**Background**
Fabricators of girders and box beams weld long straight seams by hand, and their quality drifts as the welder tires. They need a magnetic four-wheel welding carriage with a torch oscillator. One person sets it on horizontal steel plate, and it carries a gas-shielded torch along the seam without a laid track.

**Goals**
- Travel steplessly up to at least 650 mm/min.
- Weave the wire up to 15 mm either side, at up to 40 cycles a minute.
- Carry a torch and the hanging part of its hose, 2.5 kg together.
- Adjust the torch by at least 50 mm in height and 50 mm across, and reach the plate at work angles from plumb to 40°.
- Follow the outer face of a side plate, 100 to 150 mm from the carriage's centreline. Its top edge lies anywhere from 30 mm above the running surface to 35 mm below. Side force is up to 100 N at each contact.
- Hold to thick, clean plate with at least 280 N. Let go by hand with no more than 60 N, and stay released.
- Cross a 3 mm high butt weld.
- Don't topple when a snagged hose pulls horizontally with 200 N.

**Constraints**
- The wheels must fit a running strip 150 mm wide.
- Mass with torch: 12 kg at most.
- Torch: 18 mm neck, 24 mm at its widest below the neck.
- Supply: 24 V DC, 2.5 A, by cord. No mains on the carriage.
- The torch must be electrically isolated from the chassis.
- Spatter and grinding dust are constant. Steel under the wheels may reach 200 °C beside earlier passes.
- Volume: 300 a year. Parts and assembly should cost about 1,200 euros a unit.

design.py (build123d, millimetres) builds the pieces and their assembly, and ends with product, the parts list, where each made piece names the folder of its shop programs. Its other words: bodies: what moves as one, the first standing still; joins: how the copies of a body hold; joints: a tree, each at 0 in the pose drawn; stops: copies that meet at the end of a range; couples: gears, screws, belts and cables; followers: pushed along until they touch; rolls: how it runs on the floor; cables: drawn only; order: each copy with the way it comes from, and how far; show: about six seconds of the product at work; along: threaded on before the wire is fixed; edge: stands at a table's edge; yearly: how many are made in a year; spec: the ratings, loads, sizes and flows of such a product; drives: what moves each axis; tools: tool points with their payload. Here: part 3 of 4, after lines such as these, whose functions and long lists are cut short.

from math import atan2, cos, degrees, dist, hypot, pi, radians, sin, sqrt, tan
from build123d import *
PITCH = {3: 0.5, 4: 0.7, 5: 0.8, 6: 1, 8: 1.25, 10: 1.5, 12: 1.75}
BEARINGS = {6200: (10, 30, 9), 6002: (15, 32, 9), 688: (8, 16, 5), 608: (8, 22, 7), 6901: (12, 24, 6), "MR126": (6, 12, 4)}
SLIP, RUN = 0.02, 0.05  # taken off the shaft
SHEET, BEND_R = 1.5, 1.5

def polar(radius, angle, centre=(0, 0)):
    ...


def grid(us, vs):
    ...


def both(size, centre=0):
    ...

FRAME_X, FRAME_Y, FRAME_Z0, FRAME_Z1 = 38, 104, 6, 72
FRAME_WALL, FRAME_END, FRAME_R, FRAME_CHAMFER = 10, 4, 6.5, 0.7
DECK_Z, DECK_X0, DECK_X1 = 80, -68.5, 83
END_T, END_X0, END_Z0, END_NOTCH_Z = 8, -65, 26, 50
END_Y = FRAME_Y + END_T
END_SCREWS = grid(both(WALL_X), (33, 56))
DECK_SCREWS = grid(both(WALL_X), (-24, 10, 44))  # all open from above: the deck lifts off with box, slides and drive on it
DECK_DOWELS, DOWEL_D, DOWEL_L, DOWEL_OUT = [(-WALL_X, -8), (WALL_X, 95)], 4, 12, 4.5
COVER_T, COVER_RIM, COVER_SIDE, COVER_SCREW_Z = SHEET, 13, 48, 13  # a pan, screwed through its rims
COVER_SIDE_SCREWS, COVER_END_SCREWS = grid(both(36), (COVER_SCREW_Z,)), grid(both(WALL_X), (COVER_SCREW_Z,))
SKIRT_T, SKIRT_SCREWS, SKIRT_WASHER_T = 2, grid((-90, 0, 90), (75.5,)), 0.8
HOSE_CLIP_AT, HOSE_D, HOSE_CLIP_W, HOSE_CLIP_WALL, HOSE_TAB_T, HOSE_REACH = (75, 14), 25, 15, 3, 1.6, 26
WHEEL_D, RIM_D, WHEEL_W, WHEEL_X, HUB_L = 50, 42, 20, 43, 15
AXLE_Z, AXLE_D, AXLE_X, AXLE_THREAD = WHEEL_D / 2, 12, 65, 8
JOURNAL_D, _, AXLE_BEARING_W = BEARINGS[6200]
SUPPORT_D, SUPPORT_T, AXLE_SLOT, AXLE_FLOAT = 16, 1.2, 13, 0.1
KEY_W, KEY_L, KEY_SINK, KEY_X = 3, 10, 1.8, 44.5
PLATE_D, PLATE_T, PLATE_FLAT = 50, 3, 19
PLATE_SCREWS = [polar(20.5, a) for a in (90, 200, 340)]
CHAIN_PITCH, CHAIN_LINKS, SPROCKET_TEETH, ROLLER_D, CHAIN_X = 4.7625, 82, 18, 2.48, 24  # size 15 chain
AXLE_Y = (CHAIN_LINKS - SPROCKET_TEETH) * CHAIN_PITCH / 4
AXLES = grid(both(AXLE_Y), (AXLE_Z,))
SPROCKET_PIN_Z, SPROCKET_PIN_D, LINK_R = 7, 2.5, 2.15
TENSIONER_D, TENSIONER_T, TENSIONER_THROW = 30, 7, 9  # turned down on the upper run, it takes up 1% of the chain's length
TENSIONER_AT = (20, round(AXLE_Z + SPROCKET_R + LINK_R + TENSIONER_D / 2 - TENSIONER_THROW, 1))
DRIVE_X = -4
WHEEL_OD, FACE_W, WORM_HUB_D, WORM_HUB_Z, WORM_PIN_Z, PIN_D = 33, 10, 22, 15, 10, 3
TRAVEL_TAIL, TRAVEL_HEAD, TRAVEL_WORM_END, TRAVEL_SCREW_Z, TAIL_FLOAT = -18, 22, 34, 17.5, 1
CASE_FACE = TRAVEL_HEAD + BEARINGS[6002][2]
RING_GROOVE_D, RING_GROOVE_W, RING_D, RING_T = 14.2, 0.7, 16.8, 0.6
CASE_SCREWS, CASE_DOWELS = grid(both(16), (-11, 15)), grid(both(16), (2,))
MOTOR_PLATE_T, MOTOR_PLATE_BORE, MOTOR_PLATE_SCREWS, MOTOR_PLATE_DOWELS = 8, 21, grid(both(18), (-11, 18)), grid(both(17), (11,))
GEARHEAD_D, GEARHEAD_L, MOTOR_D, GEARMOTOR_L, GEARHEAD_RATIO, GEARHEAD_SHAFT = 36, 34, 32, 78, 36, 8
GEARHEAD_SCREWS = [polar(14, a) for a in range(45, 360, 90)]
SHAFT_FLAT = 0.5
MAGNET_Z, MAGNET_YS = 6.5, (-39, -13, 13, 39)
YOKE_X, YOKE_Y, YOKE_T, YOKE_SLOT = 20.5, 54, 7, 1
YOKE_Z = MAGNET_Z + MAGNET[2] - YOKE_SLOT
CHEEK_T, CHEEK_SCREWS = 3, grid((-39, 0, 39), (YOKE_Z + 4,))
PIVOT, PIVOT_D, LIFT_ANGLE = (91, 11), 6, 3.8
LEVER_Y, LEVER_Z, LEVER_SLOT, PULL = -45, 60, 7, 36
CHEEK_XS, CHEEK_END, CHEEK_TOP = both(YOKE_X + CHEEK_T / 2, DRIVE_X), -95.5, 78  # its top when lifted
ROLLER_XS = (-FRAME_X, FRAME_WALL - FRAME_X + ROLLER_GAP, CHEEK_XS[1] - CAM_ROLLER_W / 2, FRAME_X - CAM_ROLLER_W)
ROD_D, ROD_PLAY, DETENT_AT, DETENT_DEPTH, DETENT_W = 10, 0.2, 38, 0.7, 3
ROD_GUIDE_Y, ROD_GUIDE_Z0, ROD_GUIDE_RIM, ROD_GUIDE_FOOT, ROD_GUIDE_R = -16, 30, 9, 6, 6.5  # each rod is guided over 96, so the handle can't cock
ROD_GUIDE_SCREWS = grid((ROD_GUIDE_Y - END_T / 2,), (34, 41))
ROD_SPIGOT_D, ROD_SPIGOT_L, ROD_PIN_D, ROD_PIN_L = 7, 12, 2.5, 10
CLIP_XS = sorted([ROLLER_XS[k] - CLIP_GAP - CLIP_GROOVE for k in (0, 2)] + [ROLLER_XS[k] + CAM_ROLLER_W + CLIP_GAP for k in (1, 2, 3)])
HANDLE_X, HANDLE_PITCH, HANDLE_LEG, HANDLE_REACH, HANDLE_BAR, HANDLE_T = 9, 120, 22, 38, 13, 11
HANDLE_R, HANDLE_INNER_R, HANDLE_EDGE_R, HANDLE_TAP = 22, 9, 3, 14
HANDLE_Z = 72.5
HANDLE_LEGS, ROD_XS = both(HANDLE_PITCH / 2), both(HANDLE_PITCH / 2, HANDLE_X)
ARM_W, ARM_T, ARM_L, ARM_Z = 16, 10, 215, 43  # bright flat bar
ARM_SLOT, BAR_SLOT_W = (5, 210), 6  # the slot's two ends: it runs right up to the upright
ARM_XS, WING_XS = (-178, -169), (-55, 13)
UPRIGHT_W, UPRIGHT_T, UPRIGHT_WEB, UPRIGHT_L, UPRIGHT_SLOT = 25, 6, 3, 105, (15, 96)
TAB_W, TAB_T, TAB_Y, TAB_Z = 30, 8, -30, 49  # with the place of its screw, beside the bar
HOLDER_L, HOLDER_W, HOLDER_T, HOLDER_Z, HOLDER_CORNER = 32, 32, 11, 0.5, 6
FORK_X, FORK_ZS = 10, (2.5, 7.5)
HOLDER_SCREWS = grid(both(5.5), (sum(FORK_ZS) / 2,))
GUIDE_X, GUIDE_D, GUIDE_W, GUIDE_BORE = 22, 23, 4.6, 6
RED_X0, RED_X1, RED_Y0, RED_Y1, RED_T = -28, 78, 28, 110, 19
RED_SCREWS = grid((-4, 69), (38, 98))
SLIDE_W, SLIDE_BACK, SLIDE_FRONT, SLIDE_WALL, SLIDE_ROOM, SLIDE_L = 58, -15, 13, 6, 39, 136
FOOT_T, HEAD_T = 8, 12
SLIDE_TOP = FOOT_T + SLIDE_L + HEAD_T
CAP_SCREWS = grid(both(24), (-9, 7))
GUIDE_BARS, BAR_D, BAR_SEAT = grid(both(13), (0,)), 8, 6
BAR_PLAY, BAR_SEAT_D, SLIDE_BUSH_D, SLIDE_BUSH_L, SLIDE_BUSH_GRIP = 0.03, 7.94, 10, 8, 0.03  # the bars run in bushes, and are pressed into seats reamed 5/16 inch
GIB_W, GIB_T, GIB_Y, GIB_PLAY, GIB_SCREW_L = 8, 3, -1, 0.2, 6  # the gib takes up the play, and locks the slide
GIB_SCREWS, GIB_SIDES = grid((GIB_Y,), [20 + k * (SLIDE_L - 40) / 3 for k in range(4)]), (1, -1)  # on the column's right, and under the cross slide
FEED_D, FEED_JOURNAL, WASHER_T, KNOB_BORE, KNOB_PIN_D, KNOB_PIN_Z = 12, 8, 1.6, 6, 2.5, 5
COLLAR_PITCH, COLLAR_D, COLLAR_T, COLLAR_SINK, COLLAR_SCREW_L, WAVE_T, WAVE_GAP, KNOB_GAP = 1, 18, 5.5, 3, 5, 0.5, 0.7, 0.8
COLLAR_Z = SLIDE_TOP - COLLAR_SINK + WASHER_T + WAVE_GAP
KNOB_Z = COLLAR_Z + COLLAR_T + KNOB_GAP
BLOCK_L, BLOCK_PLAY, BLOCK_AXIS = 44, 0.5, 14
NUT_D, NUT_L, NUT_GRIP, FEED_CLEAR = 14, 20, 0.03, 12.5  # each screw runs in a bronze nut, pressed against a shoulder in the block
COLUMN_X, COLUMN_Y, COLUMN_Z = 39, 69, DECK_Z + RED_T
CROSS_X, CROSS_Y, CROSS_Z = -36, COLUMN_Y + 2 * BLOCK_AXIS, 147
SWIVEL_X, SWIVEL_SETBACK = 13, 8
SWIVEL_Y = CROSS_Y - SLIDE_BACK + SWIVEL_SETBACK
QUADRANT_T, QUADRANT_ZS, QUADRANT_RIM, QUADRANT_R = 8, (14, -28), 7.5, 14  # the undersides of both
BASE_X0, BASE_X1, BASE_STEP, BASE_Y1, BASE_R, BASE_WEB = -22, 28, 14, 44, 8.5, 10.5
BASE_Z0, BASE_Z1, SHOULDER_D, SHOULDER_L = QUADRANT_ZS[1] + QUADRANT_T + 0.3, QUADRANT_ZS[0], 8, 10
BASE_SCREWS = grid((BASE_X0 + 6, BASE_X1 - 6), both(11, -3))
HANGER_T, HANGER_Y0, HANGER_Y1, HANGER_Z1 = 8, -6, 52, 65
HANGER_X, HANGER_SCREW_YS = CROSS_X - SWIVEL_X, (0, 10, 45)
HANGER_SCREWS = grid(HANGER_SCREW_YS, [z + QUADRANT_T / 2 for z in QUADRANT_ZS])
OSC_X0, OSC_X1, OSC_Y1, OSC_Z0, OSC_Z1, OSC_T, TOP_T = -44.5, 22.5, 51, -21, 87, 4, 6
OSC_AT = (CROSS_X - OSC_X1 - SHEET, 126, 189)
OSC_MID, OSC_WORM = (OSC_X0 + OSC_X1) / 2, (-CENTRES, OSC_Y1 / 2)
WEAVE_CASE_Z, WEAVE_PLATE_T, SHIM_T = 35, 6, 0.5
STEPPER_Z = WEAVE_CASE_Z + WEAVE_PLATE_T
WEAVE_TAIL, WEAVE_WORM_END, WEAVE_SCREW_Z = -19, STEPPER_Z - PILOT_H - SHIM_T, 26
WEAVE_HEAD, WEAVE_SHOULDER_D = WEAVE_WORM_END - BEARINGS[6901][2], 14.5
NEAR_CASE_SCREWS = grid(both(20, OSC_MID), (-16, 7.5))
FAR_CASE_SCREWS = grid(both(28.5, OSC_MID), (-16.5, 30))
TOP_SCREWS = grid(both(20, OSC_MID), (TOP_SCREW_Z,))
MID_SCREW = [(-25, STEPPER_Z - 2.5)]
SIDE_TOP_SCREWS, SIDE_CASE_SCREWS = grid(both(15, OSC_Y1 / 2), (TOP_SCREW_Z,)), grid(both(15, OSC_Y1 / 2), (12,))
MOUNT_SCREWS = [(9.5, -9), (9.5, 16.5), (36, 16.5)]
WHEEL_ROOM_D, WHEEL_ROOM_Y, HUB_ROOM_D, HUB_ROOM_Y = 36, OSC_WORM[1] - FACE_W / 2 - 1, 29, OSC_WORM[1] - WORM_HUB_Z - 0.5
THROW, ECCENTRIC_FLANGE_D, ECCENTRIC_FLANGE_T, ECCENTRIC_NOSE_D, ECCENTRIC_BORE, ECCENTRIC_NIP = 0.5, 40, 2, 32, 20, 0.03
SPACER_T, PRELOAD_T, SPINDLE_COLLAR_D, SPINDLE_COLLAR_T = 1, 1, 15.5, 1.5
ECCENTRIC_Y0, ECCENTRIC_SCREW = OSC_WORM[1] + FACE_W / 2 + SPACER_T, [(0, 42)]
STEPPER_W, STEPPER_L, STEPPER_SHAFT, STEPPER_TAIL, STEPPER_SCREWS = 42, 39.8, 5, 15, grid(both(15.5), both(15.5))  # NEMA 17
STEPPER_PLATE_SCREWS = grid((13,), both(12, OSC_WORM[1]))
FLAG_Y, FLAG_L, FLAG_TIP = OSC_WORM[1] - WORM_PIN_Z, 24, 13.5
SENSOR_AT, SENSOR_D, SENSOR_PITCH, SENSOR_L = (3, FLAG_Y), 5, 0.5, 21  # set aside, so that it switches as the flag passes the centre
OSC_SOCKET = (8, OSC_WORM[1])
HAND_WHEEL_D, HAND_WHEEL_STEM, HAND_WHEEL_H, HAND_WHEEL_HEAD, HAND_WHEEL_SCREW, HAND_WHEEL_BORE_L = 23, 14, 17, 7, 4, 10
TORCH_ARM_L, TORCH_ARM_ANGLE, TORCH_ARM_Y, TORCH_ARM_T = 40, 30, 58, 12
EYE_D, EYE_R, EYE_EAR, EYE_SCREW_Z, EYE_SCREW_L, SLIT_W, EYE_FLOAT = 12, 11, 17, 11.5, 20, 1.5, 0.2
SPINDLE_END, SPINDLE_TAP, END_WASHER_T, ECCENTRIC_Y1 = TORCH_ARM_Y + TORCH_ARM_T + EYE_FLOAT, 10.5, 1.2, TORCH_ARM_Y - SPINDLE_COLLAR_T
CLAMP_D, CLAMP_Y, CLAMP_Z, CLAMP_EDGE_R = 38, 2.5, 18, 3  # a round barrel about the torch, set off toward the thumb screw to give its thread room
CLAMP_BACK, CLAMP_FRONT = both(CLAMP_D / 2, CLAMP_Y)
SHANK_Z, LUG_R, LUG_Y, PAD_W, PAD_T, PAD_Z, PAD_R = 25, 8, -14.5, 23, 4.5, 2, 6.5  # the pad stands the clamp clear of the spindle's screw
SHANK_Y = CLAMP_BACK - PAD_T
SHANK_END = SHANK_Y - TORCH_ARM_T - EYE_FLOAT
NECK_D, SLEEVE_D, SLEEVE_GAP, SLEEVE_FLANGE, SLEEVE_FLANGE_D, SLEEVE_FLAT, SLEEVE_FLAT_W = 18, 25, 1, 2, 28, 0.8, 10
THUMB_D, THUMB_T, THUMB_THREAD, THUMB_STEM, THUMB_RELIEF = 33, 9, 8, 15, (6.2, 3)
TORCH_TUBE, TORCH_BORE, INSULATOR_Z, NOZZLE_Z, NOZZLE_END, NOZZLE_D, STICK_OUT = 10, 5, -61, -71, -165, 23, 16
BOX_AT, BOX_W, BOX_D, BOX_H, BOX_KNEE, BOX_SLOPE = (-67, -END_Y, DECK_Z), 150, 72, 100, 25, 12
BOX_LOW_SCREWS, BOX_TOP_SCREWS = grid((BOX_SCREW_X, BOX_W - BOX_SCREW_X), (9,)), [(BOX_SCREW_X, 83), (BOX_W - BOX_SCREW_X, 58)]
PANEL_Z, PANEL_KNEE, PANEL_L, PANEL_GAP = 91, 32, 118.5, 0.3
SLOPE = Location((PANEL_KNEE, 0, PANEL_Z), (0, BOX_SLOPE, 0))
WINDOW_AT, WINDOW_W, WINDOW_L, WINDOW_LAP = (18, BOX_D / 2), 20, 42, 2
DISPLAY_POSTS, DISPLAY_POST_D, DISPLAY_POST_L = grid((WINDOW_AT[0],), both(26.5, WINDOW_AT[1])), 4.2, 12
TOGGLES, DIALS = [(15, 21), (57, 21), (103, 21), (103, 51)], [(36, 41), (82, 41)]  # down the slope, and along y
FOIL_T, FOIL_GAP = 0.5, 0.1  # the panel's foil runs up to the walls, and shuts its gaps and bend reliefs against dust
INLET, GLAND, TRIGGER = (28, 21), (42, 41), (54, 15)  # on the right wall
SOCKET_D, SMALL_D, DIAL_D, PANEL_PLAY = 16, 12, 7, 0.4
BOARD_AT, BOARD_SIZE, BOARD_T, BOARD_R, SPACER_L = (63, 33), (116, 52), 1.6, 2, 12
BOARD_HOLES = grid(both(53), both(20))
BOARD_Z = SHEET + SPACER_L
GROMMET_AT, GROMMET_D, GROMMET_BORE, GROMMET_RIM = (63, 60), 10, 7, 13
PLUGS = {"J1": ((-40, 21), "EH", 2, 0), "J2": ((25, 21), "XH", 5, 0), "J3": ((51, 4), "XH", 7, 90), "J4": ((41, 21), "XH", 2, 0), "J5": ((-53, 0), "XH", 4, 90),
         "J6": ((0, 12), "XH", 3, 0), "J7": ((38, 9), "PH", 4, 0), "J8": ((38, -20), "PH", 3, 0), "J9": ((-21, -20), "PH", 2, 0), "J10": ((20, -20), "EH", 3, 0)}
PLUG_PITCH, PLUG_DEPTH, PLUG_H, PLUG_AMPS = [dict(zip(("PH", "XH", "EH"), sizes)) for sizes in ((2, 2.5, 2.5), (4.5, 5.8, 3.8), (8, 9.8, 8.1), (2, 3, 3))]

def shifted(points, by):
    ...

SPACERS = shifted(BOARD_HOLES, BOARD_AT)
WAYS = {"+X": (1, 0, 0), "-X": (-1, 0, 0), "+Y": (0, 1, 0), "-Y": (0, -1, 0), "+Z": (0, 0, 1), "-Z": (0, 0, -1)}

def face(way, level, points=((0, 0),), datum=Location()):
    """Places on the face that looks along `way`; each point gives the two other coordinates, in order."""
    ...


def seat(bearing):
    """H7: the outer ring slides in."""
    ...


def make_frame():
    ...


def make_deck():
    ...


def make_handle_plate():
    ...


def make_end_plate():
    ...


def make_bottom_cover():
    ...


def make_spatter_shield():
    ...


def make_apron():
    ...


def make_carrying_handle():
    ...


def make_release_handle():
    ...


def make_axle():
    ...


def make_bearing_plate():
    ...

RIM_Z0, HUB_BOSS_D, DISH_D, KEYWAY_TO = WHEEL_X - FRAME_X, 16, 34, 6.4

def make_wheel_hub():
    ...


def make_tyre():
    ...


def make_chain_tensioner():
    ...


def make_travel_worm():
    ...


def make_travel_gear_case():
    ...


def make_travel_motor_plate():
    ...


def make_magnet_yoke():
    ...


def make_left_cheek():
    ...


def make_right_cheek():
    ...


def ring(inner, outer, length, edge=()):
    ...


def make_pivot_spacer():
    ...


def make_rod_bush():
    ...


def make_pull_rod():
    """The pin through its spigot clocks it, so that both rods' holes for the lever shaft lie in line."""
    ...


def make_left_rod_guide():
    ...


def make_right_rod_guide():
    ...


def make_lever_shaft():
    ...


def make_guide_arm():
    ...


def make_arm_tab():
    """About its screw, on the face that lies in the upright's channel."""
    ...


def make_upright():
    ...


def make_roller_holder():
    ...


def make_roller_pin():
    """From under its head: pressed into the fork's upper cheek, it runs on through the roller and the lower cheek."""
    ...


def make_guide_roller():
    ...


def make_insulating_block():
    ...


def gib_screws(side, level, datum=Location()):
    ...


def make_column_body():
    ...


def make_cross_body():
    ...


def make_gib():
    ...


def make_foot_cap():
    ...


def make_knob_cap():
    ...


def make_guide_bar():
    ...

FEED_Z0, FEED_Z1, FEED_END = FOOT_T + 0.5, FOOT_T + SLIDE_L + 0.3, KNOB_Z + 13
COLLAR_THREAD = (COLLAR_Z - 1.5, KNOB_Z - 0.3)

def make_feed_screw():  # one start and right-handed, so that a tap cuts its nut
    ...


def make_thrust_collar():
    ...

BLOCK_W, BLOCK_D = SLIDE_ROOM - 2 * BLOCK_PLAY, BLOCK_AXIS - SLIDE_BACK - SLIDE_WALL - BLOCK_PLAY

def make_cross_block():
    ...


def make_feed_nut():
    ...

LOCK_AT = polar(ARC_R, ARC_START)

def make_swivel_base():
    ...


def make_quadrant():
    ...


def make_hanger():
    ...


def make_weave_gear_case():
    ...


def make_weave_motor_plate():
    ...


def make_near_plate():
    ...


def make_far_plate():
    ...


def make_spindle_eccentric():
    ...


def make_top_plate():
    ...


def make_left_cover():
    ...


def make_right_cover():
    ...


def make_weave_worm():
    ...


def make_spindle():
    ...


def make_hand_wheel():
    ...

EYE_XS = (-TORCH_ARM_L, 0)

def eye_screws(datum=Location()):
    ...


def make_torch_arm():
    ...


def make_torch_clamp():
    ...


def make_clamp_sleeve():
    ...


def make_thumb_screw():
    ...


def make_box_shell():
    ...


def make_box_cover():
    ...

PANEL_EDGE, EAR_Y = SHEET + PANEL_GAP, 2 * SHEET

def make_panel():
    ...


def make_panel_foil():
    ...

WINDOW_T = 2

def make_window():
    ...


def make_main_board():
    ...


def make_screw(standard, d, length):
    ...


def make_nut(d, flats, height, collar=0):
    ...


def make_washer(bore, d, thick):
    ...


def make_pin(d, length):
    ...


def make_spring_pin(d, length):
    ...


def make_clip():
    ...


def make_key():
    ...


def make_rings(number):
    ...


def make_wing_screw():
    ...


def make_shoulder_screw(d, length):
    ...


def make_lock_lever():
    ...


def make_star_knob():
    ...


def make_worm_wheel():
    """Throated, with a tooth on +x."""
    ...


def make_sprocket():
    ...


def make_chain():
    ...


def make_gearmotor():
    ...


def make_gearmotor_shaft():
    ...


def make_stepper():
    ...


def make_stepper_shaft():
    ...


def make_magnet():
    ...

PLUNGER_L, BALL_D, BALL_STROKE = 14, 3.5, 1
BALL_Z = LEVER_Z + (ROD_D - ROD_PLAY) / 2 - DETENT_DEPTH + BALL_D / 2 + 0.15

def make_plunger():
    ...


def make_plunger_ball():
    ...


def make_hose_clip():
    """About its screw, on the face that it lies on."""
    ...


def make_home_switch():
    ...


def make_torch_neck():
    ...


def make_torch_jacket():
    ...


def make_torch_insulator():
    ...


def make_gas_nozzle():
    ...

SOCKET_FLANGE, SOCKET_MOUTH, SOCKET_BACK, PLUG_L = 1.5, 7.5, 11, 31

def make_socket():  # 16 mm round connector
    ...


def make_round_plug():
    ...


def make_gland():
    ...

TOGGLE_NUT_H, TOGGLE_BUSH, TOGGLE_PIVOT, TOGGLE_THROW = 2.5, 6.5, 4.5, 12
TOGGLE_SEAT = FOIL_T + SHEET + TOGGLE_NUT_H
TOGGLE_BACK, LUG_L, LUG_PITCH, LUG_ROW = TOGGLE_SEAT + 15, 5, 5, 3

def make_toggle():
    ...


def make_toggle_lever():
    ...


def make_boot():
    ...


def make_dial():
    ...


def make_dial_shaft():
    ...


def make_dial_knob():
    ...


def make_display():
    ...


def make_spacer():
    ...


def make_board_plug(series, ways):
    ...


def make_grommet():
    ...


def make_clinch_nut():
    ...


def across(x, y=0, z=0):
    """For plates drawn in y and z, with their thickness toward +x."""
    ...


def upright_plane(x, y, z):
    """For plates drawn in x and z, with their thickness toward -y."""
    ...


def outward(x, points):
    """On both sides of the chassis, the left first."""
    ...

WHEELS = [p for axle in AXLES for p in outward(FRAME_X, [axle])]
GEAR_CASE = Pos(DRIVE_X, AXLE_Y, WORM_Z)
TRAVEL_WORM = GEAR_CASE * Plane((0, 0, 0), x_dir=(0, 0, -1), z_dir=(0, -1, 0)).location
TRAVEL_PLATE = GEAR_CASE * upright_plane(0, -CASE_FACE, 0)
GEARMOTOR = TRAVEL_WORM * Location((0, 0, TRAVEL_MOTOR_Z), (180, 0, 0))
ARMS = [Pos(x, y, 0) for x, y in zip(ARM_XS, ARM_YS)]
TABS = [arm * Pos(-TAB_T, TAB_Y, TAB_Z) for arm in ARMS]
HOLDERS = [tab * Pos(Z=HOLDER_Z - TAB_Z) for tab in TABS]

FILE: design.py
WINGS = face("-Y", -END_Y - ARM_T, grid(WING_XS, (ARM_Z,))) + face("+Y", END_Y + ARM_T, grid(WING_XS, (ARM_Z,)))
COLUMN = Pos(COLUMN_X, COLUMN_Y, COLUMN_Z)
CROSS = Plane((CROSS_X, CROSS_Y, CROSS_Z), x_dir=(0, 0, 1), z_dir=(1, 0, 0)).location
SLIDES = [COLUMN, CROSS]
CROSS_BLOCK = Pos(COLUMN_X, COLUMN_Y + BLOCK_AXIS, CROSS_Z)
SLIDE_BUSHES = [place for axis, bars in (("Z", shifted(GUIDE_BARS, (0, -BLOCK_AXIS))), ("X", shifted([p[::-1] for p in GUIDE_BARS], (BLOCK_AXIS, 0))))
                for way, level in zip("-+", both(BLOCK_L / 2 - SLIDE_BUSH_L)) for place in face(way + axis, level, bars, CROSS_BLOCK)]
FEED_NUTS = face("+Z", -BLOCK_L / 2, [(0, -BLOCK_AXIS)], CROSS_BLOCK) + face("+X", -BLOCK_L / 2, [(BLOCK_AXIS, 0)], CROSS_BLOCK)
SWIVEL = Pos(SWIVEL_X, SWIVEL_Y, CROSS_Z)
OSC = Pos(*OSC_AT)
WEAVE_WORM = OSC * Location((*OSC_WORM, 0), 180)
STEPPER = WEAVE_WORM * Location((0, 0, STEPPER_Z), (180, 0, 0))
SPINDLE = face("+Y", 0, datum=OSC)[0]
TORCH_ARM = OSC * Location((0, TORCH_ARM_Y, 0), (0, TORCH_ARM_ANGLE, 0))
TORCH = Pos((TORCH_ARM * Pos(EYE_XS[0], TORCH_ARM_T, 0)).position) * Pos(0, -SHANK_Y, -SHANK_Z)
END_WASHERS = face("+Y", SPINDLE_END, datum=OSC) + face("-Y", SHANK_END, [(0, SHANK_Z)], TORCH)
HOSE_CLIP = Pos(*HOSE_CLIP_AT, DECK_Z)
BOX = Pos(*BOX_AT)
PANEL = BOX * SLOPE
BOARD = BOX * Pos(*BOARD_AT, BOARD_Z)
SOCKETS = [*face("+X", BOX_W, [INLET, TRIGGER], BOX), OSC * Pos(*OSC_SOCKET, OSC_Z1)]
GLAND_PLACE = face("+X", BOX_W, [GLAND], BOX)[0]
TOGGLE_RISES = (0, 0, 0, TOGGLE_NUT_H)  # the power switch has both its nuts on top, and so stands higher
TOGGLE_PLACES = [PANEL * Pos(*at, FOIL_T + rise) for at, rise in zip(TOGGLES, TOGGLE_RISES)]
SECOND_NUTS = [place * Pos(Z=-rise or -TOGGLE_SEAT) for place, rise in zip(TOGGLE_PLACES, TOGGLE_RISES)]
SKIRT_PLACES = face("-X", DECK_X0 - SKIRT_T, SKIRT_SCREWS) + face("+X", DECK_X1 + SKIRT_T, SKIRT_SCREWS)


def lifted(places, by):
    return [p * Pos(Z=by) for p in places]


def inside_walls(y, points):
    """On the faces that look into the box, the near one first."""
    return face("+Y", y, points, BOX) + face("-Y", BOX_D - y, points, BOX)


def board_plug(name):
    at, series, ways, turn = PLUGS[name]
    return BOARD * Location((*at, BOARD_T), turn) * make_board_plug(series, ways)


# name: standard, thread, length, places. Set screws, and all screws in the drives, the magnet and the slides, go in with medium thread lock.
SCREWS = {
    "Deck screw": ("ISO10642", 4, 16, face("+Z", DECK_Z, DECK_SCREWS)),
    "End screw": ("ISO10642", 4, 16, face("-Y", -END_Y, END_SCREWS) + face("+Y", END_Y, END_SCREWS)),
    "Bottom screw": ("ISO7380", 3, 6, outward(FRAME_X + COVER_T, COVER_SIDE_SCREWS)
                     + face("-Y", -FRAME_Y - COVER_T, COVER_END_SCREWS) + face("+Y", FRAME_Y + COVER_T, COVER_END_SCREWS)),
    "Skirt screw": ("ISO7380", 4, 10, lifted(SKIRT_PLACES, SKIRT_WASHER_T)),
    "Handle screw": ("ISO10642", 5, 20, face("+Y", -FRAME_Y, grid(ROD_XS, (HANDLE_Z,)))),
    "Bearing screw": ("ISO10642", 3, 8, outward(FRAME_X + PLATE_T, [p for axle in AXLES for p in shifted(PLATE_SCREWS, axle)])),
    "Gear case screw": ("ISO10642", 5, 16, face("+Z", DECK_Z, shifted(CASE_SCREWS, (DRIVE_X, AXLE_Y)))),
    "Gearhead screw": ("ISO10642", 3, 12, face("-Z", 0, GEARHEAD_SCREWS, TRAVEL_PLATE)),
    "Motor plate screw": ("ISO4762", 3, 14, face("+Z", MOTOR_PLATE_T, MOTOR_PLATE_SCREWS, TRAVEL_PLATE)),
    "Travel set screw": ("ISO4026", 4, 5, face("+X", GEARHEAD_SHAFT / 2 - SHAFT_FLAT + 5, [(0, TRAVEL_SCREW_Z)], TRAVEL_WORM)),
    "Tensioner screw": ("ISO4762", 5, 16, face("+X", FRAME_X, [TENSIONER_AT])),
    "Rod guide screw": ("ISO4762", 3, 12, outward(FRAME_X + ROD_GUIDE_FOOT, ROD_GUIDE_SCREWS)),

    "Cheek screw": ("ISO10642", 3, 8, [Pos(X=DRIVE_X) * p for p in outward(YOKE_X + CHEEK_T, CHEEK_SCREWS)]),
    "Upright screw": ("ISO4762", 5, 12, [face("-X", -UPRIGHT_WEB - 1, datum=tab)[0] for tab in TABS]),
    "Holder screw": ("ISO10642", 3, 12, [p for holder in HOLDERS for p in face("-X", -UPRIGHT_WEB, HOLDER_SCREWS, holder)]),
    "Insulator screw": ("ISO4762", 5, 20, face("+Z", COLUMN_Z - 6.5, RED_SCREWS)),
    "Column screw": ("ISO4762", 4, 30, face("-Z", 7 - RED_T, CAP_SCREWS, COLUMN)),
    "Knob cap screw": ("ISO4762", 4, 16, [p for slide in SLIDES for p in face("+Z", SLIDE_TOP - 4.2, CAP_SCREWS, slide)]),
    "Foot cap screw": ("ISO4762", 4, 12, face("-Z", 4.2, CAP_SCREWS, CROSS)),
    "Gib screw": ("ISO4026", 4, GIB_SCREW_L, [p for slide, side in zip(lifted(SLIDES, FOOT_T), GIB_SIDES) for p in gib_screws(side, BLOCK_W / 2 + GIB_T + GIB_SCREW_L, slide)]),
    "Swivel screw": ("ISO4762", 4, 16, face("+Y", BASE_WEB - SWIVEL_SETBACK, BASE_SCREWS, SWIVEL)),
    "Hanger screw": ("ISO10642", 3, 16, face("-X", HANGER_X, HANGER_SCREWS, SWIVEL)),
    "Mount screw": ("ISO4762", 4, 16, face("+X", OSC_X1 + SHEET + HANGER_T, MOUNT_SCREWS, OSC)),
    "Near plate screw": ("ISO10642", 3, 10, face("-Y", 0, NEAR_CASE_SCREWS + TOP_SCREWS, OSC)),
    "Far plate screw": ("ISO10642", 3, 10, face("+Y", OSC_Y1, FAR_CASE_SCREWS + TOP_SCREWS, OSC)),
    "Mid screw": ("ISO10642", 3, 10, face("-Y", 0, MID_SCREW, OSC) + face("+Y", OSC_Y1, MID_SCREW, OSC)),
    "Left cover screw": ("ISO7045", 3, 6, face("-X", OSC_X0 - SHEET, SIDE_TOP_SCREWS + SIDE_CASE_SCREWS, OSC)),
    "Right cover screw": ("ISO4762", 3, 6, face("+X", OSC_X1 + SHEET + 0.5, SIDE_TOP_SCREWS, OSC)),
    "Stepper screw": ("ISO10642", 3, 10, face("-Z", WEAVE_CASE_Z, shifted(STEPPER_SCREWS, OSC_WORM), OSC)),
    "Stepper plate screw": ("ISO4762", 3, 10, face("+Z", STEPPER_Z, STEPPER_PLATE_SCREWS, OSC)),
    "Weave set screw": ("ISO4026", 4, 6, face("+X", STEPPER_SHAFT / 2 - SHAFT_FLAT + 6, [(0, WEAVE_SCREW_Z)], WEAVE_WORM)),
    "Eccentric screw": ("ISO4026", 3, 3, face("-Z", THROW - (WHEEL_ROOM_D - RUN) / 2 - 3, ECCENTRIC_SCREW, OSC)),
    "Hand wheel screw": ("ISO4026", 3, 5, face("+X", STEPPER_SHAFT / 2 - SHAFT_FLAT + 5, [(0, OSC_Z1 + 1 + HAND_WHEEL_SCREW)], WEAVE_WORM)),
    "Spindle screw": ("ISO7380", 5, 10, lifted(END_WASHERS, END_WASHER_T)),
    "Clamp screw": ("ISO4762", 5, EYE_SCREW_L, eye_screws(TORCH_ARM)),
    "Collar screw": ("ISO4026", 3, COLLAR_SCREW_L, [face("+Y", (FEED_JOURNAL - RUN) / 2 + COLLAR_SCREW_L, [(0, COLLAR_Z + COLLAR_T / 2)], slide)[0] for slide in SLIDES]),
    "Hose clip screw": ("ISO4762", 6, 10, face("+Z", HOSE_TAB_T, datum=HOSE_CLIP)),
    "Box screw": ("ISO7045", 3, 6, face("-Y", 0, BOX_LOW_SCREWS + BOX_TOP_SCREWS, BOX) + face("+Y", BOX_D, BOX_LOW_SCREWS + BOX_TOP_SCREWS, BOX)),
    "Board screw": ("ISO7045", 3, 6, face("+Z", BOARD_T, BOARD_HOLES, BOARD)),
    "Display screw": ("ISO7045", 3, 6, face("-Z", PANEL_Z - DISPLAY_POST_L - BOARD_T, DISPLAY_POSTS, BOX)),
}


def screws(name):
    *size, places = SCREWS[name]
    return copies(make_screw(*size), places)


def copies(piece, places):
    return [place * piece for place in places]


if __name__ == "__main__":
    rings = {number: make_rings(number) for number in BEARINGS}
    axle_bearings = lifted(WHEELS, -AXLE_BEARING_W)
    cam_bearings = [across(x, LEVER_Y, LEVER_Z) for x in ROLLER_XS]
    spindle_bearings = [SPINDLE * Pos(Z=y) for y in (ECCENTRIC_Y0, ECCENTRIC_Y1 - BEARINGS[6901][2])]
    dowels = face("-Z", FRAME_Z1 + DOWEL_OUT, DECK_DOWELS + shifted(CASE_DOWELS, (DRIVE_X, AXLE_Y))) + face("+Y", -CASE_FACE - DOWEL_OUT, MOTOR_PLATE_DOWELS, GEAR_CASE)
    assembly = Compound(children=[
        Location() * make_frame(),  # Frame-1
        Pos(Z=FRAME_Z1) * make_deck(),  # Deck-1
        *copies(make_pin(DOWEL_D, DOWEL_L), dowels),  # Dowel
        Pos(Y=-FRAME_Y) * make_handle_plate(),  # Handle plate-1
        Pos(Y=END_Y) * make_end_plate(),  # End plate-1
        Location() * make_bottom_cover(),  # Bottom cover-1
        across(DECK_X0 - SKIRT_T) * make_spatter_shield(),  # Spatter shield-1
        across(DECK_X1) * make_apron(),  # Apron-1
        *copies(make_washer(4.3, 9, SKIRT_WASHER_T), SKIRT_PLACES),  # Skirt washer
        HOSE_CLIP * make_hose_clip(),  # Hose clip-1
        Pos(HANDLE_X, -END_Y, HANDLE_Z) * make_carrying_handle(),  # Carrying handle-1
        Pos(HANDLE_X, -END_Y, LEVER_Z) * make_release_handle(),  # Release handle-1
        *copies(make_spring_pin(ROD_PIN_D, ROD_PIN_L), face("+Z", LEVER_Z - ROD_PIN_L / 2, grid(ROD_XS, (-END_Y - ROD_SPIGOT_L / 2,)))),  # Rod pin
        *copies(make_axle(), face("-X", 0, AXLES)),  # Axle
        *copies(make_washer(JOURNAL_D + RUN, SUPPORT_D, SUPPORT_T), lifted(axle_bearings, -SUPPORT_T)),  # Support ring
        *copies(rings[6200][0], axle_bearings),  # Axle inner ring
        *copies(rings[6200][1], axle_bearings),  # Axle outer ring
        *copies(make_bearing_plate(), [Pos(0, *axle) * Rot(Z=turn) * across(FRAME_X) for axle in AXLES for turn in (180, 0)]),  # Bearing plate
        *copies(make_key(), [Pos(x, y, z + JOURNAL_D / 2 - KEY_SINK) for y, z in AXLES for x in both(KEY_X)]),  # Wheel key
        *copies(make_wheel_hub(), WHEELS),  # Wheel hub
        *copies(make_tyre(), lifted(WHEELS, RIM_Z0)),  # Tyre
        *copies(make_washer(8.4, 16, WASHER_T), lifted(WHEELS, HUB_L)),  # Wheel washer
        *copies(make_nut(AXLE_THREAD, 13, 6.8, 2.4), lifted(WHEELS, HUB_L + WASHER_T)),  # Wheel nut
        *copies(make_sprocket(), face("-X", CHAIN_X, AXLES)),  # Sprocket
        *copies(make_spring_pin(SPROCKET_PIN_D, 18), [Pos(CHAIN_X - SPROCKET_PIN_Z, y, z - 9) for y, z in AXLES]),  # Sprocket pin
        across(CHAIN_X, 0, AXLE_Z) * make_chain(),  # Chain-1
        across(FRAME_X - FRAME_WALL - TENSIONER_T, *TENSIONER_AT) * Pos(Y=TENSIONER_THROW) * make_chain_tensioner(),  # Chain tensioner-1
        *copies(make_worm_wheel(), [*face("-X", DRIVE_X, AXLES[1:]), *face("-Y", OSC_WORM[1], datum=OSC)]),  # Worm wheel
        Pos(DRIVE_X - WORM_PIN_Z, AXLE_Y, AXLE_Z - WORM_HUB_D / 2) * make_spring_pin(PIN_D, WORM_HUB_D),  # Worm wheel pin-1
        GEAR_CASE * make_travel_gear_case(),  # Travel gear case-1
        TRAVEL_WORM * make_travel_worm(),  # Travel worm-1
        TRAVEL_WORM * Pos(Z=TRAVEL_TAIL) * rings[688][0],  # Small inner ring-1
        TRAVEL_WORM * Pos(Z=TRAVEL_TAIL) * rings[688][1],  # Small outer ring-1
        TRAVEL_WORM * Pos(Z=TRAVEL_HEAD) * rings[6002][0],  # Worm inner ring-1
        TRAVEL_WORM * Pos(Z=TRAVEL_HEAD) * rings[6002][1],  # Worm outer ring-1
        TRAVEL_WORM * Pos(Z=CASE_FACE) * make_washer(RING_GROOVE_D, RING_D, RING_T),  # Retaining ring-1
        TRAVEL_PLATE * make_travel_motor_plate(),  # Travel motor plate-1
        GEARMOTOR * make_gearmotor(),  # Gearmotor-1
        GEARMOTOR * make_gearmotor_shaft(),  # Gearmotor shaft-1
        Pos(DRIVE_X, 0, YOKE_Z) * make_magnet_yoke(),  # Magnet yoke-1
        *copies(make_magnet(), [Pos(DRIVE_X, y, MAGNET_Z) for y in MAGNET_YS]),  # Magnet
        across(CHEEK_XS[0] - CHEEK_T / 2) * make_left_cheek(),  # Left cheek-1
        across(CHEEK_XS[1] - CHEEK_T / 2) * make_right_cheek(),  # Right cheek-1
        across(-37.5, *PIVOT) * make_pin(PIVOT_D, 75),  # Pivot pin-1
        across(CHEEK_XS[1] + CHEEK_T / 2 + 0.2, *PIVOT) * make_pivot_spacer(),  # Pivot spacer-1
        Pos(-FRAME_X, ROD_GUIDE_Y) * Rot(Z=180) * upright_plane(0, END_T, 0) * make_left_rod_guide(),  # Left rod guide-1
        upright_plane(FRAME_X, ROD_GUIDE_Y, 0) * make_right_rod_guide(),  # Right rod guide-1
        *copies(make_rod_bush(), face("-Y", -END_Y, grid(ROD_XS, (LEVER_Z,))) + face("+Y", ROD_GUIDE_Y, grid(ROD_XS, (LEVER_Z,)))),  # Rod bush
        *copies(make_pull_rod(), face("+Y", -END_Y, grid(ROD_XS, (LEVER_Z,)))),  # Pull rod
        across(HANDLE_X, LEVER_Y, LEVER_Z) * make_lever_shaft(),  # Lever shaft-1
        *copies(rings["MR126"][0], cam_bearings),  # Cam inner ring
        *copies(rings["MR126"][1], cam_bearings),  # Cam outer ring
        *copies(make_clip(), [across(x, LEVER_Y, LEVER_Z) * Rot(Z=-90) for x in CLIP_XS]),  # Lever clip
        *copies(make_plunger(), face("+Z", BALL_Z - BALL_D / 2 + BALL_STROKE + PLUNGER_L, grid(ROD_XS, (DETENT_AT - END_Y,)))),  # Plunger
        *copies(make_plunger_ball(), face("+Z", BALL_Z, grid(ROD_XS, (DETENT_AT - END_Y,)))),  # Plunger ball
        *copies(make_guide_arm(), lifted(ARMS, ARM_Z)),  # Guide arm
        *copies(make_arm_tab(), [tab * across(0) for tab in TABS]),  # Arm tab
        *copies(make_washer(5.3, 10, 1), WINGS + lifted(SCREWS["Upright screw"][3], -1)),  # Arm washer
        *copies(make_wing_screw(), [p * Rot(Z=15) for p in lifted(WINGS, 1)]),  # Wing screw
        *copies(make_upright(), [holder * across(-UPRIGHT_WEB) for holder in HOLDERS]),  # Upright
        *copies(make_roller_holder(), HOLDERS),  # Roller holder
        *copies(make_guide_roller(), [holder * Pos(GUIDE_X, 0, (sum(FORK_ZS) - GUIDE_W) / 2) for holder in HOLDERS]),  # Guide roller
        *copies(make_roller_pin(), [face("-Z", HOLDER_T, [(GUIDE_X, 0)], holder)[0] for holder in HOLDERS]),  # Roller pin
        Pos(Z=DECK_Z) * make_insulating_block(),  # Insulating block-1
        COLUMN * Pos(Z=FOOT_T) * make_column_body(),  # Column body-1
        CROSS * Pos(Z=FOOT_T) * make_cross_body(),  # Cross body-1
        *copies(make_foot_cap(), SLIDES),  # Foot cap
        *copies(make_knob_cap(), lifted(SLIDES, FOOT_T + SLIDE_L)),  # Knob cap
        *copies(make_guide_bar(), [p for slide in SLIDES for p in face("+Z", FOOT_T - BAR_SEAT, GUIDE_BARS, slide)]),  # Guide bar
        *copies(make_feed_screw(), SLIDES),  # Feed screw
        *copies(make_washer(8.4, 16, WASHER_T), lifted(SLIDES, FEED_Z1) + lifted(SLIDES, SLIDE_TOP - COLLAR_SINK)),  # Thrust washer
        *copies(make_thrust_collar(), lifted(SLIDES, COLLAR_Z)),  # Thrust collar
        *copies(make_washer(8.4, 16, WAVE_T), lifted(SLIDES, COLLAR_Z - WAVE_GAP)),  # Wave washer
        *copies(make_star_knob(), lifted(SLIDES, KNOB_Z)),  # Star knob
        *copies(make_spring_pin(KNOB_PIN_D, 24), [face("+X", -12, [(0, KNOB_Z + KNOB_PIN_Z)], slide)[0] for slide in SLIDES]),  # Knob pin
        CROSS_BLOCK * make_cross_block(),  # Cross block-1
        *copies(make_feed_nut(), FEED_NUTS),  # Feed nut
        *copies(ring(BAR_D, SLIDE_BUSH_D + SLIDE_BUSH_GRIP, SLIDE_BUSH_L, (0.2,)), SLIDE_BUSHES),  # Slide bush
        *copies(make_gib(), [slide * Pos(side * (BLOCK_W + GIB_T) / 2, GIB_Y, FOOT_T + GIB_PLAY) for slide, side in zip(SLIDES, GIB_SIDES)]),  # Gib
        SWIVEL * make_swivel_base(),  # Swivel base-1
        *copies(make_quadrant(), [SWIVEL * Pos(Z=z) for z in QUADRANT_ZS]),  # Quadrant
        *copies(make_shoulder_screw(SHOULDER_D, SHOULDER_L), face("+Z", BASE_Z1, datum=SWIVEL) + face("-Z", BASE_Z0, datum=SWIVEL)),  # Pivot screw
        SWIVEL * Pos(*LOCK_AT, BASE_Z1 + QUADRANT_T) * make_washer(8.4, 16, WASHER_T),  # Lock washer-1
        SWIVEL * Pos(*LOCK_AT, BASE_Z1 + QUADRANT_T + WASHER_T) * make_lock_lever(),  # Lock lever-1
        SWIVEL * across(HANGER_X) * make_hanger(),  # Hanger-1
        OSC * make_weave_gear_case(),  # Weave gear case-1
        OSC * Pos(Z=WEAVE_CASE_Z) * make_weave_motor_plate(),  # Weave motor plate-1
        OSC * make_near_plate(),  # Near plate-1
        OSC * make_far_plate(),  # Far plate-1
        OSC * Pos(Z=OSC_Z1 - TOP_T) * make_top_plate(),  # Top plate-1
        OSC * across(OSC_X0 - SHEET) * make_left_cover(),  # Left cover-1
        OSC * across(OSC_X1) * make_right_cover(),  # Right cover-1
        *copies(make_washer(3.2, 7, 0.5), face("+X", OSC_X1 + SHEET, SIDE_TOP_SCREWS, OSC)),  # Cover washer
        WEAVE_WORM * make_weave_worm(),  # Weave worm-1
        WEAVE_WORM * Pos(Z=WEAVE_TAIL) * rings[608][0],  # Weave tail inner ring-1
        WEAVE_WORM * Pos(Z=WEAVE_TAIL) * rings[608][1],  # Weave tail outer ring-1
        WEAVE_WORM * Pos(Z=WEAVE_HEAD) * rings[6901][0],  # Weave head inner ring-1
        WEAVE_WORM * Pos(Z=WEAVE_HEAD) * rings[6901][1],  # Weave head outer ring-1
        WEAVE_WORM * Pos(Z=WEAVE_WORM_END) * make_washer(17, seat(6901) - 0.1, SHIM_T),  # Worm shim-1
        STEPPER * make_stepper(),  # Stepper-1
        STEPPER * make_stepper_shaft(),  # Stepper shaft-1
        OSC * Pos(*OSC_WORM, OSC_Z1 + 1) * make_hand_wheel(),  # Hand wheel-1
        SPINDLE * make_spindle(),  # Spindle-1
        SPINDLE * Pos(X=THROW) * make_spindle_eccentric(),  # Spindle eccentric-1
        *copies(rings[6901][0], spindle_bearings),  # Spindle inner ring
        *copies(rings[6901][1], spindle_bearings),  # Spindle outer ring
        spindle_bearings[0] * Pos(Z=BEARINGS[6901][2]) * make_washer(19, 23.7, PRELOAD_T),  # Preload washer-1
        spindle_bearings[0] * Pos(Z=-SPACER_T) * make_washer(AXLE_D + RUN, 16, SPACER_T),  # Spindle shim-1
        OSC * Pos(0, FLAG_Y, FLAG_TIP - FLAG_L) * make_spring_pin(PIN_D, FLAG_L),  # Flag pin-1
        OSC * Pos(*SENSOR_AT, WEAVE_CASE_Z) * make_home_switch(),  # Home switch-1
        TORCH_ARM * make_torch_arm(),  # Torch arm-1
        TORCH * make_torch_clamp(),  # Torch clamp-1
        *copies(make_washer(5.3, 15, END_WASHER_T), END_WASHERS),  # Spindle washer
        *copies(make_clamp_sleeve(), [TORCH, TORCH * Rot(Z=180)]),  # Clamp sleeve
        face("+Y", SLEEVE_D / 2 - SLEEVE_FLAT, datum=TORCH)[0] * make_thumb_screw(),  # Thumb screw-1
        TORCH * make_torch_neck(),  # Torch neck-1
        TORCH * make_torch_jacket(),  # Torch jacket-1
        TORCH * make_torch_insulator(),  # Torch insulator-1
        TORCH * make_gas_nozzle(),  # Gas nozzle-1
        BOX * make_box_shell(),  # Box shell-1
        *copies(make_box_cover(), [BOX * upright_plane(0, y, 0) for y in (SHEET, BOX_D)]),  # Box cover
        BOX * make_panel(),  # Panel-1
        BOX * make_panel_foil(),  # Panel foil-1
        BOX * Pos(*WINDOW_AT, PANEL_Z - SHEET - WINDOW_T) * make_window(),  # Window-1
        *copies(ring(3, DISPLAY_POST_D, DISPLAY_POST_L), face("-Z", PANEL_Z, DISPLAY_POSTS, BOX)),  # Display post
        BOX * Pos(*WINDOW_AT, PANEL_Z - DISPLAY_POST_L) * make_display(),  # Display-1
        *copies(make_toggle(), TOGGLE_PLACES),  # Toggle switch
        *copies(make_toggle_lever(), lifted(TOGGLE_PLACES, TOGGLE_PIVOT)),  # Toggle lever
        *copies(make_nut(SMALL_D, 15, TOGGLE_NUT_H), TOGGLE_PLACES + SECOND_NUTS),  # Toggle nut
        *copies(make_boot(), lifted(TOGGLE_PLACES, TOGGLE_NUT_H)),  # Toggle boot
        PANEL * Pos(*DIALS[0]) * make_dial(),  # Speed pot-1
        PANEL * Pos(*DIALS[0]) * make_dial_shaft(),  # Speed pot shaft-1
        PANEL * Pos(*DIALS[1]) * make_dial(),  # Weave encoder-1
        PANEL * Pos(*DIALS[1]) * make_dial_shaft(),  # Weave encoder shaft-1
        *copies(make_nut(DIAL_D, 10, 2), face("+Z", FOIL_T, DIALS, PANEL)),  # Dial nut
        *copies(make_dial_knob(), face("+Z", 0, DIALS, PANEL)),  # Dial knob
        SOCKETS[0] * make_socket(),  # Supply inlet-1
        SOCKETS[1] * make_socket(),  # Trigger socket-1
        SOCKETS[2] * make_socket(),  # Weave socket-1
        *copies(make_nut(SOCKET_D, 19, 3), [p * Location((0, 0, -wall - 3), turn) for p, wall, turn in zip(SOCKETS, (SHEET, SHEET, TOP_T), (0, 0, 30))]),  # Socket nut
        SOCKETS[0] * make_round_plug(),  # Supply plug-1
        SOCKETS[2] * make_round_plug(),  # Weave plug-1
        GLAND_PLACE * make_gland(),  # Gland-1
        GLAND_PLACE * Pos(Z=-SHEET - 3) * make_nut(SMALL_D, 15, 3),  # Wall nut-1
        BOX * Pos(*GROMMET_AT) * make_grommet(),  # Grommet-1
        *copies(make_clinch_nut(), inside_walls(2 * SHEET, BOX_LOW_SCREWS) + inside_walls(EAR_Y + SHEET, BOX_TOP_SCREWS)),  # Clinch nut
        *copies(make_spacer(), face("+Z", SHEET, SPACERS, BOX)),  # Board spacer
        BOARD * make_main_board(),  # Main board-1
        board_plug("J1"),  # Board plug J1-1
        board_plug("J2"),  # Board plug J2-1
        board_plug("J3"),  # Board plug J3-1
        board_plug("J4"),  # Board plug J4-1
        board_plug("J5"),  # Board plug J5-1
        board_plug("J6"),  # Board plug J6-1
        board_plug("J7"),  # Board plug J7-1
        board_plug("J8"),  # Board plug J8-1
        board_plug("J9"),  # Board plug J9-1
        board_plug("J10"),  # Board plug J10-1
        *screws("Deck screw"),  # Deck screw
        *screws("End screw"),  # End screw
        *screws("Bottom screw"),  # Bottom screw
        *screws("Skirt screw"),  # Skirt screw
        *screws("Handle screw"),  # Handle screw
        *screws("Bearing screw"),  # Bearing screw
        *screws("Gear case screw"),  # Gear case screw
        *screws("Gearhead screw"),  # Gearhead screw
        *screws("Motor plate screw"),  # Motor plate screw
        *screws("Travel set screw"),  # Travel set screw
        *screws("Tensioner screw"),  # Tensioner screw
        *screws("Rod guide screw"),  # Rod guide screw
        *screws("Cheek screw"),  # Cheek screw
        *screws("Upright screw"),  # Upright screw
        *screws("Holder screw"),  # Holder screw
        *screws("Insulator screw"),  # Insulator screw
        *screws("Column screw"),  # Column screw
        *screws("Knob cap screw"),  # Knob cap screw
        *screws("Foot cap screw"),  # Foot cap screw
        *screws("Gib screw"),  # Gib screw
        *screws("Swivel screw"),  # Swivel screw
        *screws("Hanger screw"),  # Hanger screw
        *screws("Mount screw"),  # Mount screw
        *screws("Near plate screw"),  # Near plate screw
        *screws("Far plate screw"),  # Far plate screw
        *screws("Mid screw"),  # Mid screw
        *screws("Left cover screw"),  # Left cover screw
        *screws("Right cover screw"),  # Right cover screw
        *screws("Stepper screw"),  # Stepper screw
        *screws("Stepper plate screw"),  # Stepper plate screw
        *screws("Weave set screw"),  # Weave set screw
        *screws("Eccentric screw"),  # Eccentric screw
        *screws("Hand wheel screw"),  # Hand wheel screw
        *screws("Spindle screw"),  # Spindle screw
        *screws("Clamp screw"),  # Clamp screw
        *screws("Collar screw"),  # Collar screw
        *screws("Hose clip screw"),  # Hose clip screw
        *screws("Box screw"),  # Box screw
        *screws("Board screw"),  # Board screw
        *screws("Display screw"),  # Display screw
    ])


# ---------------------------------------------------------------- product
def n(piece, *numbers):
    return [f"{piece}-{k}" for k in numbers or (range(1, len(SCREWS[piece][3]) + 1) if piece in SCREWS else (1,))]


def upto(piece, last, first=1):
    return n(piece, *range(first, last + 1))


def made(material, finish, *names, **more):
    return {name: {"folder": name.lower().replace(" ", "_"), "material": material, "finish": finish, **more} for name in names}


def thread(male, d, pitch, start, end):
    return {"male": male, "d": d, "pitch": pitch, "from": list(start), "to": list(end)}


def on_z(male, d, pitch, z0, z1, at=(0, 0)):
    return thread(male, d, pitch, (*at, z0), (*at, z1))


def bought(what, finish, grams, *threads, material="steel"):
    return {"bought": what, "finish": finish, "material": material, "grams": grams, **({"threads": list(threads)} if threads else {})}


def point(place, *local):
    return [round(v, 2) for v in (place * Pos(*local)).position]


def put(names, way=None, travel=30, **more):
    names = [names] if isinstance(names, str) else names
    return {"put": names, **({"from": list(WAYS.get(way, way)), "travel": travel} if way else {}), **more}


def unit(name, steps, way=None, travel=30, **more):
    return [{"group": name, "steps": steps}, put("@" + name, way, travel, **more)]

def bearing(kind, k):
    return [f"{kind} inner ring-{k}", f"{kind} outer ring-{k}"]


def slide_head(k, way, front, side):
    """Closes the knob end of a slide."""
    return [put(f"Gib-{k}", way, 140), put(f"Thrust washer-{k}", way, 40), put(f"Knob cap-{k}", way, 40), put(upto("Knob cap screw", 4 * k, 4 * k - 3), way),
            put(f"Thrust washer-{k + 2}", way), put(f"Wave washer-{k}", way), put(f"Thrust collar-{k}", way), put(f"Collar screw-{k}", front, 10),
            put(f"Star knob-{k}", way), put(f"Knob pin-{k}", side)]


def guide_arm(k, way):
    holder = [put(f"Roller holder-{k}"), put(f"Guide roller-{k}", "+X"), put(f"Roller pin-{k}", "+Z"), put(f"Upright-{k}", "-X"), put(n("Holder screw", 2 * k - 1, 2 * k), "-X")]
    return [*unit(f"guide {k}", [put(f"Guide arm-{k}"), put(f"Arm tab-{k}", "-X"), *unit(f"upright {k}", holder, "-X"),
                                 put(f"Arm washer-{k + 4}", "-X"), put(f"Upright screw-{k}", "-X")], "-X", 200),
            put(n("Arm washer", 2 * k - 1, 2 * k), way), put(n("Wing screw", 2 * k - 1, 2 * k), way)]


def bearing_steps(k, way):
    return [put(f"Support ring-{k}", way, 45), put(bearing("Axle", k), way, 45)]


def wheel_steps(k, way):
    return [put(f"Wheel key-{k}", "+Z", 10), put(f"Bearing plate-{k}", way), put(upto("Bearing screw", *{1: (3, 1), 2: (9, 7), 3: (6, 4), 4: (12, 10)}[k]), way),
            *unit(f"wheel {k}", [put(f"Wheel hub-{k}"), put(f"Tyre-{k}", in_place="poured")], way),  # the rubber is vulcanised onto its hub
            put(f"Wheel washer-{k}", way), put(f"Wheel nut-{k}", way)]


def axle_steps(k):
    return [put(f"Axle-{k}"), put(f"Sprocket-{k}", "+X", 60), put(f"Sprocket pin-{k}", "+Z")]


def axle_body(k):
    ends = (2 * k - 1, 2 * k)
    return [c for piece in ("Support ring", "Axle inner ring", "Wheel key", "Wheel hub", "Tyre", "Wheel washer", "Wheel nut") for c in n(piece, *ends)] + [
        f"Axle-{k}", f"Sprocket-{k}", f"Sprocket pin-{k}"]


def joint(name, kind, on, moves, at, axis, limits=None, **more):
    return {"name": name, "type": kind, "on": on, "moves": moves, "at": list(at), "axis": list(WAYS.get(axis, axis)), **({"range": list(limits)} if limits else {}), **more}


def lead(d, finish, *stations):
    """A cable through stations of body, point and direction."""
    return {"d": d, "finish": finish, "through": [[body, at, list(WAYS.get(way, way))] for body, at, way in stations]}


def in_box(d, finish, *stations):
    return lead(d, finish, *[("chassis", point(BOX, *at), way) for at, way in stations])


def in_oscillator(d, finish, *stations):
    return lead(d, finish, *[("oscillator", point(OSC, *at), way) for at, way in stations])


def plug_top(name, way=None):
    """Where the wire of one way leaves a plug on the main board, or the middle of them all."""
    at, series, ways, turn = PLUGS[name]
    aside = 0 if way is None else PLUG_PITCH[series] * (way - (ways - 1) / 2)
    return (*polar(aside, turn, shifted([at], BOARD_AT)[0]), BOARD_Z + BOARD_T + PLUG_H[series])


def under_panel(at, depth, aside=0):
    return tuple(point(SLOPE, at[0] + aside, at[1], -depth))


def behind_wall(at, depth, dy=0, dz=0):
    return BOX_W - depth, at[0] + dy, at[1] + dz


def moved(at, dx=0, dy=0, dz=0):
    return at[0] + dx, at[1] + dy, at[2] + dz


def lug(k, column):
    """The tip of a solder lug in the near row of toggle `k`; the middle one, 0, is common."""
    return point(BOX.inverse() * TOGGLE_PLACES[k - 1], column * LUG_PITCH, -LUG_ROW, -TOGGLE_BACK - LUG_L)


def switch_wires(name, k, *columns):
    """One wire from each way of a plug on the main board to its lug on toggle `k`; None leaves a way empty."""
    return [in_box(1.2, COLOURS[way], (plug_top(name, way), "+Z"), (lug(k, column), OUT_OF_BOX)) for way, column in enumerate(columns) if column is not None]


def cores(name, *stations):
    """One wire from each way of a plug on the main board."""
    *_, ways, turn = PLUGS[name]
    wires = []
    for k, colour in enumerate(COLOURS[:ways]):
        off = k - (ways - 1) / 2
        route = [(moved(at, *polar(1.4 * off, 90 if abs(WAYS.get(way, way)[0]) > 0.9 else turn)), way) for at, way in stations]
        wires.append(in_box(1.2, colour, (plug_top(name, k), "+Z"), *route))
    return wires


COLOURS = [f"{colour} plastic" for colour in ("red", "black", "yellow", "white", "orange")]
OUT_OF_BOX = (sin(radians(BOX_SLOPE)), 0, cos(radians(BOX_SLOPE)))
INTO_BOX = tuple(-v for v in OUT_OF_BOX)
WEAVE_PINS = (*OSC_SOCKET, OSC_Z1 - SOCKET_BACK)
HEIGHT_RANGE = (COLUMN_Z + FOOT_T + BLOCK_L / 2 - CROSS_Z, COLUMN_Z + FOOT_T + SLIDE_L - BLOCK_L / 2 - CROSS_Z)
CROSS_RANGE = (COLUMN_X + BLOCK_L / 2 - CROSS_X - FOOT_T - SLIDE_L, COLUMN_X - BLOCK_L / 2 - CROSS_X - FOOT_T)
FEED = PITCH[FEED_D] / 360
SLOT_PLAY = (BAR_SLOT_W - 5) / 2
GUIDE_REACH = GUIDE_X + GUIDE_D / 2 - TAB_T  # from the arm's end to the work
ARM_OUT = [WING_XS[1] + BAR_SLOT_W / 2 - SLOT_PLAY - x - ARM_SLOT[1] for x in ARM_XS]
ARM_IN = [WING_XS[0] - BAR_SLOT_W / 2 + SLOT_PLAY - ARM_XS[0] - ARM_SLOT[0], DECK_X0 - SKIRT_T - ARM_XS[1] - GUIDE_REACH]
ROLLER_RANGE = (TAB_Z - HOLDER_Z - UPRIGHT_SLOT[1] - SLOT_PLAY, TAB_Z - TAB_W / 2 - HOLDER_Z - HOLDER_T)
DEPTH_RANGE = (0, -CLAMP_Z - INSULATOR_Z)
IN_LINE = 90 + TORCH_ARM_ANGLE  # the clamp's turn that lays the torch along its arm
ALU, STEEL, RUBBER = "aluminium 6061-T6", "free-cutting steel 11SMnPb30", "black rubber"
GEARMOTOR_NAME = "brushless DC motor 24 V 12 W 5000 rpm, geared 36:1, with driver and Hall speed output"
STEPPER_NAME = "NEMA 17 stepper motor, 39.8 long, 24 V drive 1 A, 0.48 N m holding, double shaft"
TORCH_NAME, PLUNGER_NAME = "500 A CO2 torch swan neck", "spring-loaded ball plunger M6x14, 10 N, with locking patch"
TOGGLE_NAME = "toggle switch, three positions, two poles, 6 A, 12 mm bush"
DIAL_NAMES = {"Speed pot": "potentiometer 10 k, 16 mm, knurled shaft", "Weave encoder": "rotary encoder with push switch, 16 mm, knurled shaft"}
SWITCHES = ("weld switch", "stop switch", "travel switch", "power switch")
SOCKET_THREADS = on_z(True, SOCKET_D, 1, -SOCKET_BACK, 0), on_z(True, SOCKET_D, 1, SOCKET_FLANGE, SOCKET_MOUTH)
PLUG_COPIES = [f"Board plug {name}-1" for name in PLUGS]

product = {
    "name": "Magnetic welding carriage with torch oscillator",
    "yearly": 300,
    "pieces": {
        **made(ALU, "aluminium", "Frame", "Deck", "Handle plate", "End plate", "Wheel hub", "Travel gear case", "Travel motor plate", "Foot cap", "Knob cap",
               "Swivel base", "Quadrant", "Hanger", "Weave gear case", "Weave motor plate", "Near plate", "Far plate", "Top plate", "Hand wheel",
               "Left rod guide", "Right rod guide", "Spindle eccentric"),
        **made(ALU, "aluminium", "Cross block"),
        **made(ALU, "aluminium", "Torch clamp", threads=[thread(False, THUMB_THREAD, PITCH[THUMB_THREAD], (0, CLAMP_FRONT, 0), (0, SLEEVE_D / 2, 0))]),
        **made(ALU, "#17181b paint", "Carrying handle", threads=[thread(False, 5, PITCH[5], (x, 0, 0), (x, -HANDLE_TAP, 0)) for x in HANDLE_LEGS]),
        **made(ALU, "#17181b paint", "Release handle"),
        **made("aluminium 6063-T6", "aluminium", "Column body", "Cross body"),
        **made("aluminium 5052-H32", "aluminium", "Left cover", "Right cover"),
        **made("stainless steel 304", "stainless steel", "Bottom cover", "Spatter shield", "Apron", "Left cheek", "Right cheek"),
        **made("mild steel S235", "zinc steel", "Bearing plate", "Magnet yoke", "Torch arm"),
        **made("structural steel S355", "zinc steel", "Guide arm", "Arm tab", "Upright"),
        **made("steel C45", "steel", "Axle", "Spindle"),
        **made("steel C45", "blackened steel", "Pull rod"),
        **made("mild steel S235", "blackened steel", "Gib"),
        **made("alloy steel 42CrMo4", "blackened steel", "Lever shaft"),
        **made("steel C45", "steel", "Feed screw", threads=[on_z(True, FEED_D, PITCH[FEED_D], FEED_Z0, FEED_Z1), on_z(True, FEED_JOURNAL, COLLAR_PITCH, *COLLAR_THREAD)]),
        **made("alloy steel 42CrMo4", "steel", "Travel worm", "Weave worm"),
        **made("hardened shaft steel", "steel", "Guide bar"),
        **made("stainless steel 303", "stainless steel", "Thrust collar", threads=[on_z(False, FEED_JOURNAL, COLLAR_PITCH, 0, COLLAR_T)]),
        **made("stainless steel 303", "stainless steel", "Thumb screw", threads=[on_z(True, THUMB_THREAD, PITCH[THUMB_THREAD], 0, THUMB_STEM - THUMB_RELIEF[1])]),
        **made("stainless steel 303", "stainless steel", "Roller pin"),
        **made("phosphor bronze", "bronze", "Feed nut", threads=[on_z(False, FEED_D, PITCH[FEED_D], 0, NUT_L)]),
        **made("phosphor bronze", "bronze", "Chain tensioner", "Rod bush", "Pivot spacer", "Guide roller"),
        **made("copper", "copper", "Roller holder"),
        **made("silicone", RUBBER, "Tyre"),  # bears 250 C: the treads run 36 from the fresh weld
        **made("phenolic laminate", "#a3262c plastic", "Insulating block"),
        **made("phenolic laminate", "#4a2c1c plastic", "Clamp sleeve"),
        **made("steel DC01", "#1f4c96 paint", "Box shell", "Box cover"),
        **made("steel DC01", "#e6e9e4 paint", "Panel"),
        **made("PET", "#e6e9e4 plastic", "Panel foil"),
        **made("acrylic", "#4b3238 plastic", "Window"),
        **made("FR4", "green plastic", "Main board"),
        **{name: {"bought": f"{standard} M{d}x{length}", "finish": "zinc steel"} for name, (standard, d, length, _) in SCREWS.items() if name not in ("Gib screw", "Collar screw")},
        **{f"{kind} {part} ring": {"bought": f"BEARING {number}"} for part in ("inner", "outer")
           for kind, number in (("Axle", 6200), ("Small", 688), ("Worm", 6002), ("Weave tail", 608), ("Weave head", 6901), ("Spindle", 6901))},
        **{f"Cam {part} ring": bought("sealed ball bearing MR126 6x12x4", "steel", grams) for part, grams in (("inner", 0.6), ("outer", 1.1))},
        **{name: {"bought": size} for name, size in (("Wheel washer", "ISO7089 M8"), ("Wheel nut", "ISO7040 M8"), ("Arm washer", "ISO7089 M5"),
                                                     ("Lock washer", "ISO7089 M8"), ("Cover washer", "ISO7089 M3"), ("Pivot pin", "ISO2338 6x75"), ("Dowel", "ISO2338 4x12"), ("Lever clip", "DIN6799 5"),
                                                     ("Display post", "STANDOFF M3x12"), ("Clinch nut", "CLINCH M3"), ("Skirt washer", "ISO7089 M4"), ("Wave washer", "DIN137 M8"))},
        "Worm wheel": bought("throated worm wheel, aluminium bronze CuAl10Ni, module 1, 30 teeth, for a 16 mm right-hand single-start worm, 12 bore", "bronze", 65, material="bronze"),
        "Gib screw": bought("set screw ISO 4026 M4x6, with nylon locking patch", "zinc steel", 0.4, on_z(True, 4, PITCH[4], 0, -GIB_SCREW_L)),
        "Collar screw": bought("set screw M3x5 with brass pad", "zinc steel", 0.2, on_z(True, 3, PITCH[3], 0, -COLLAR_SCREW_L)),
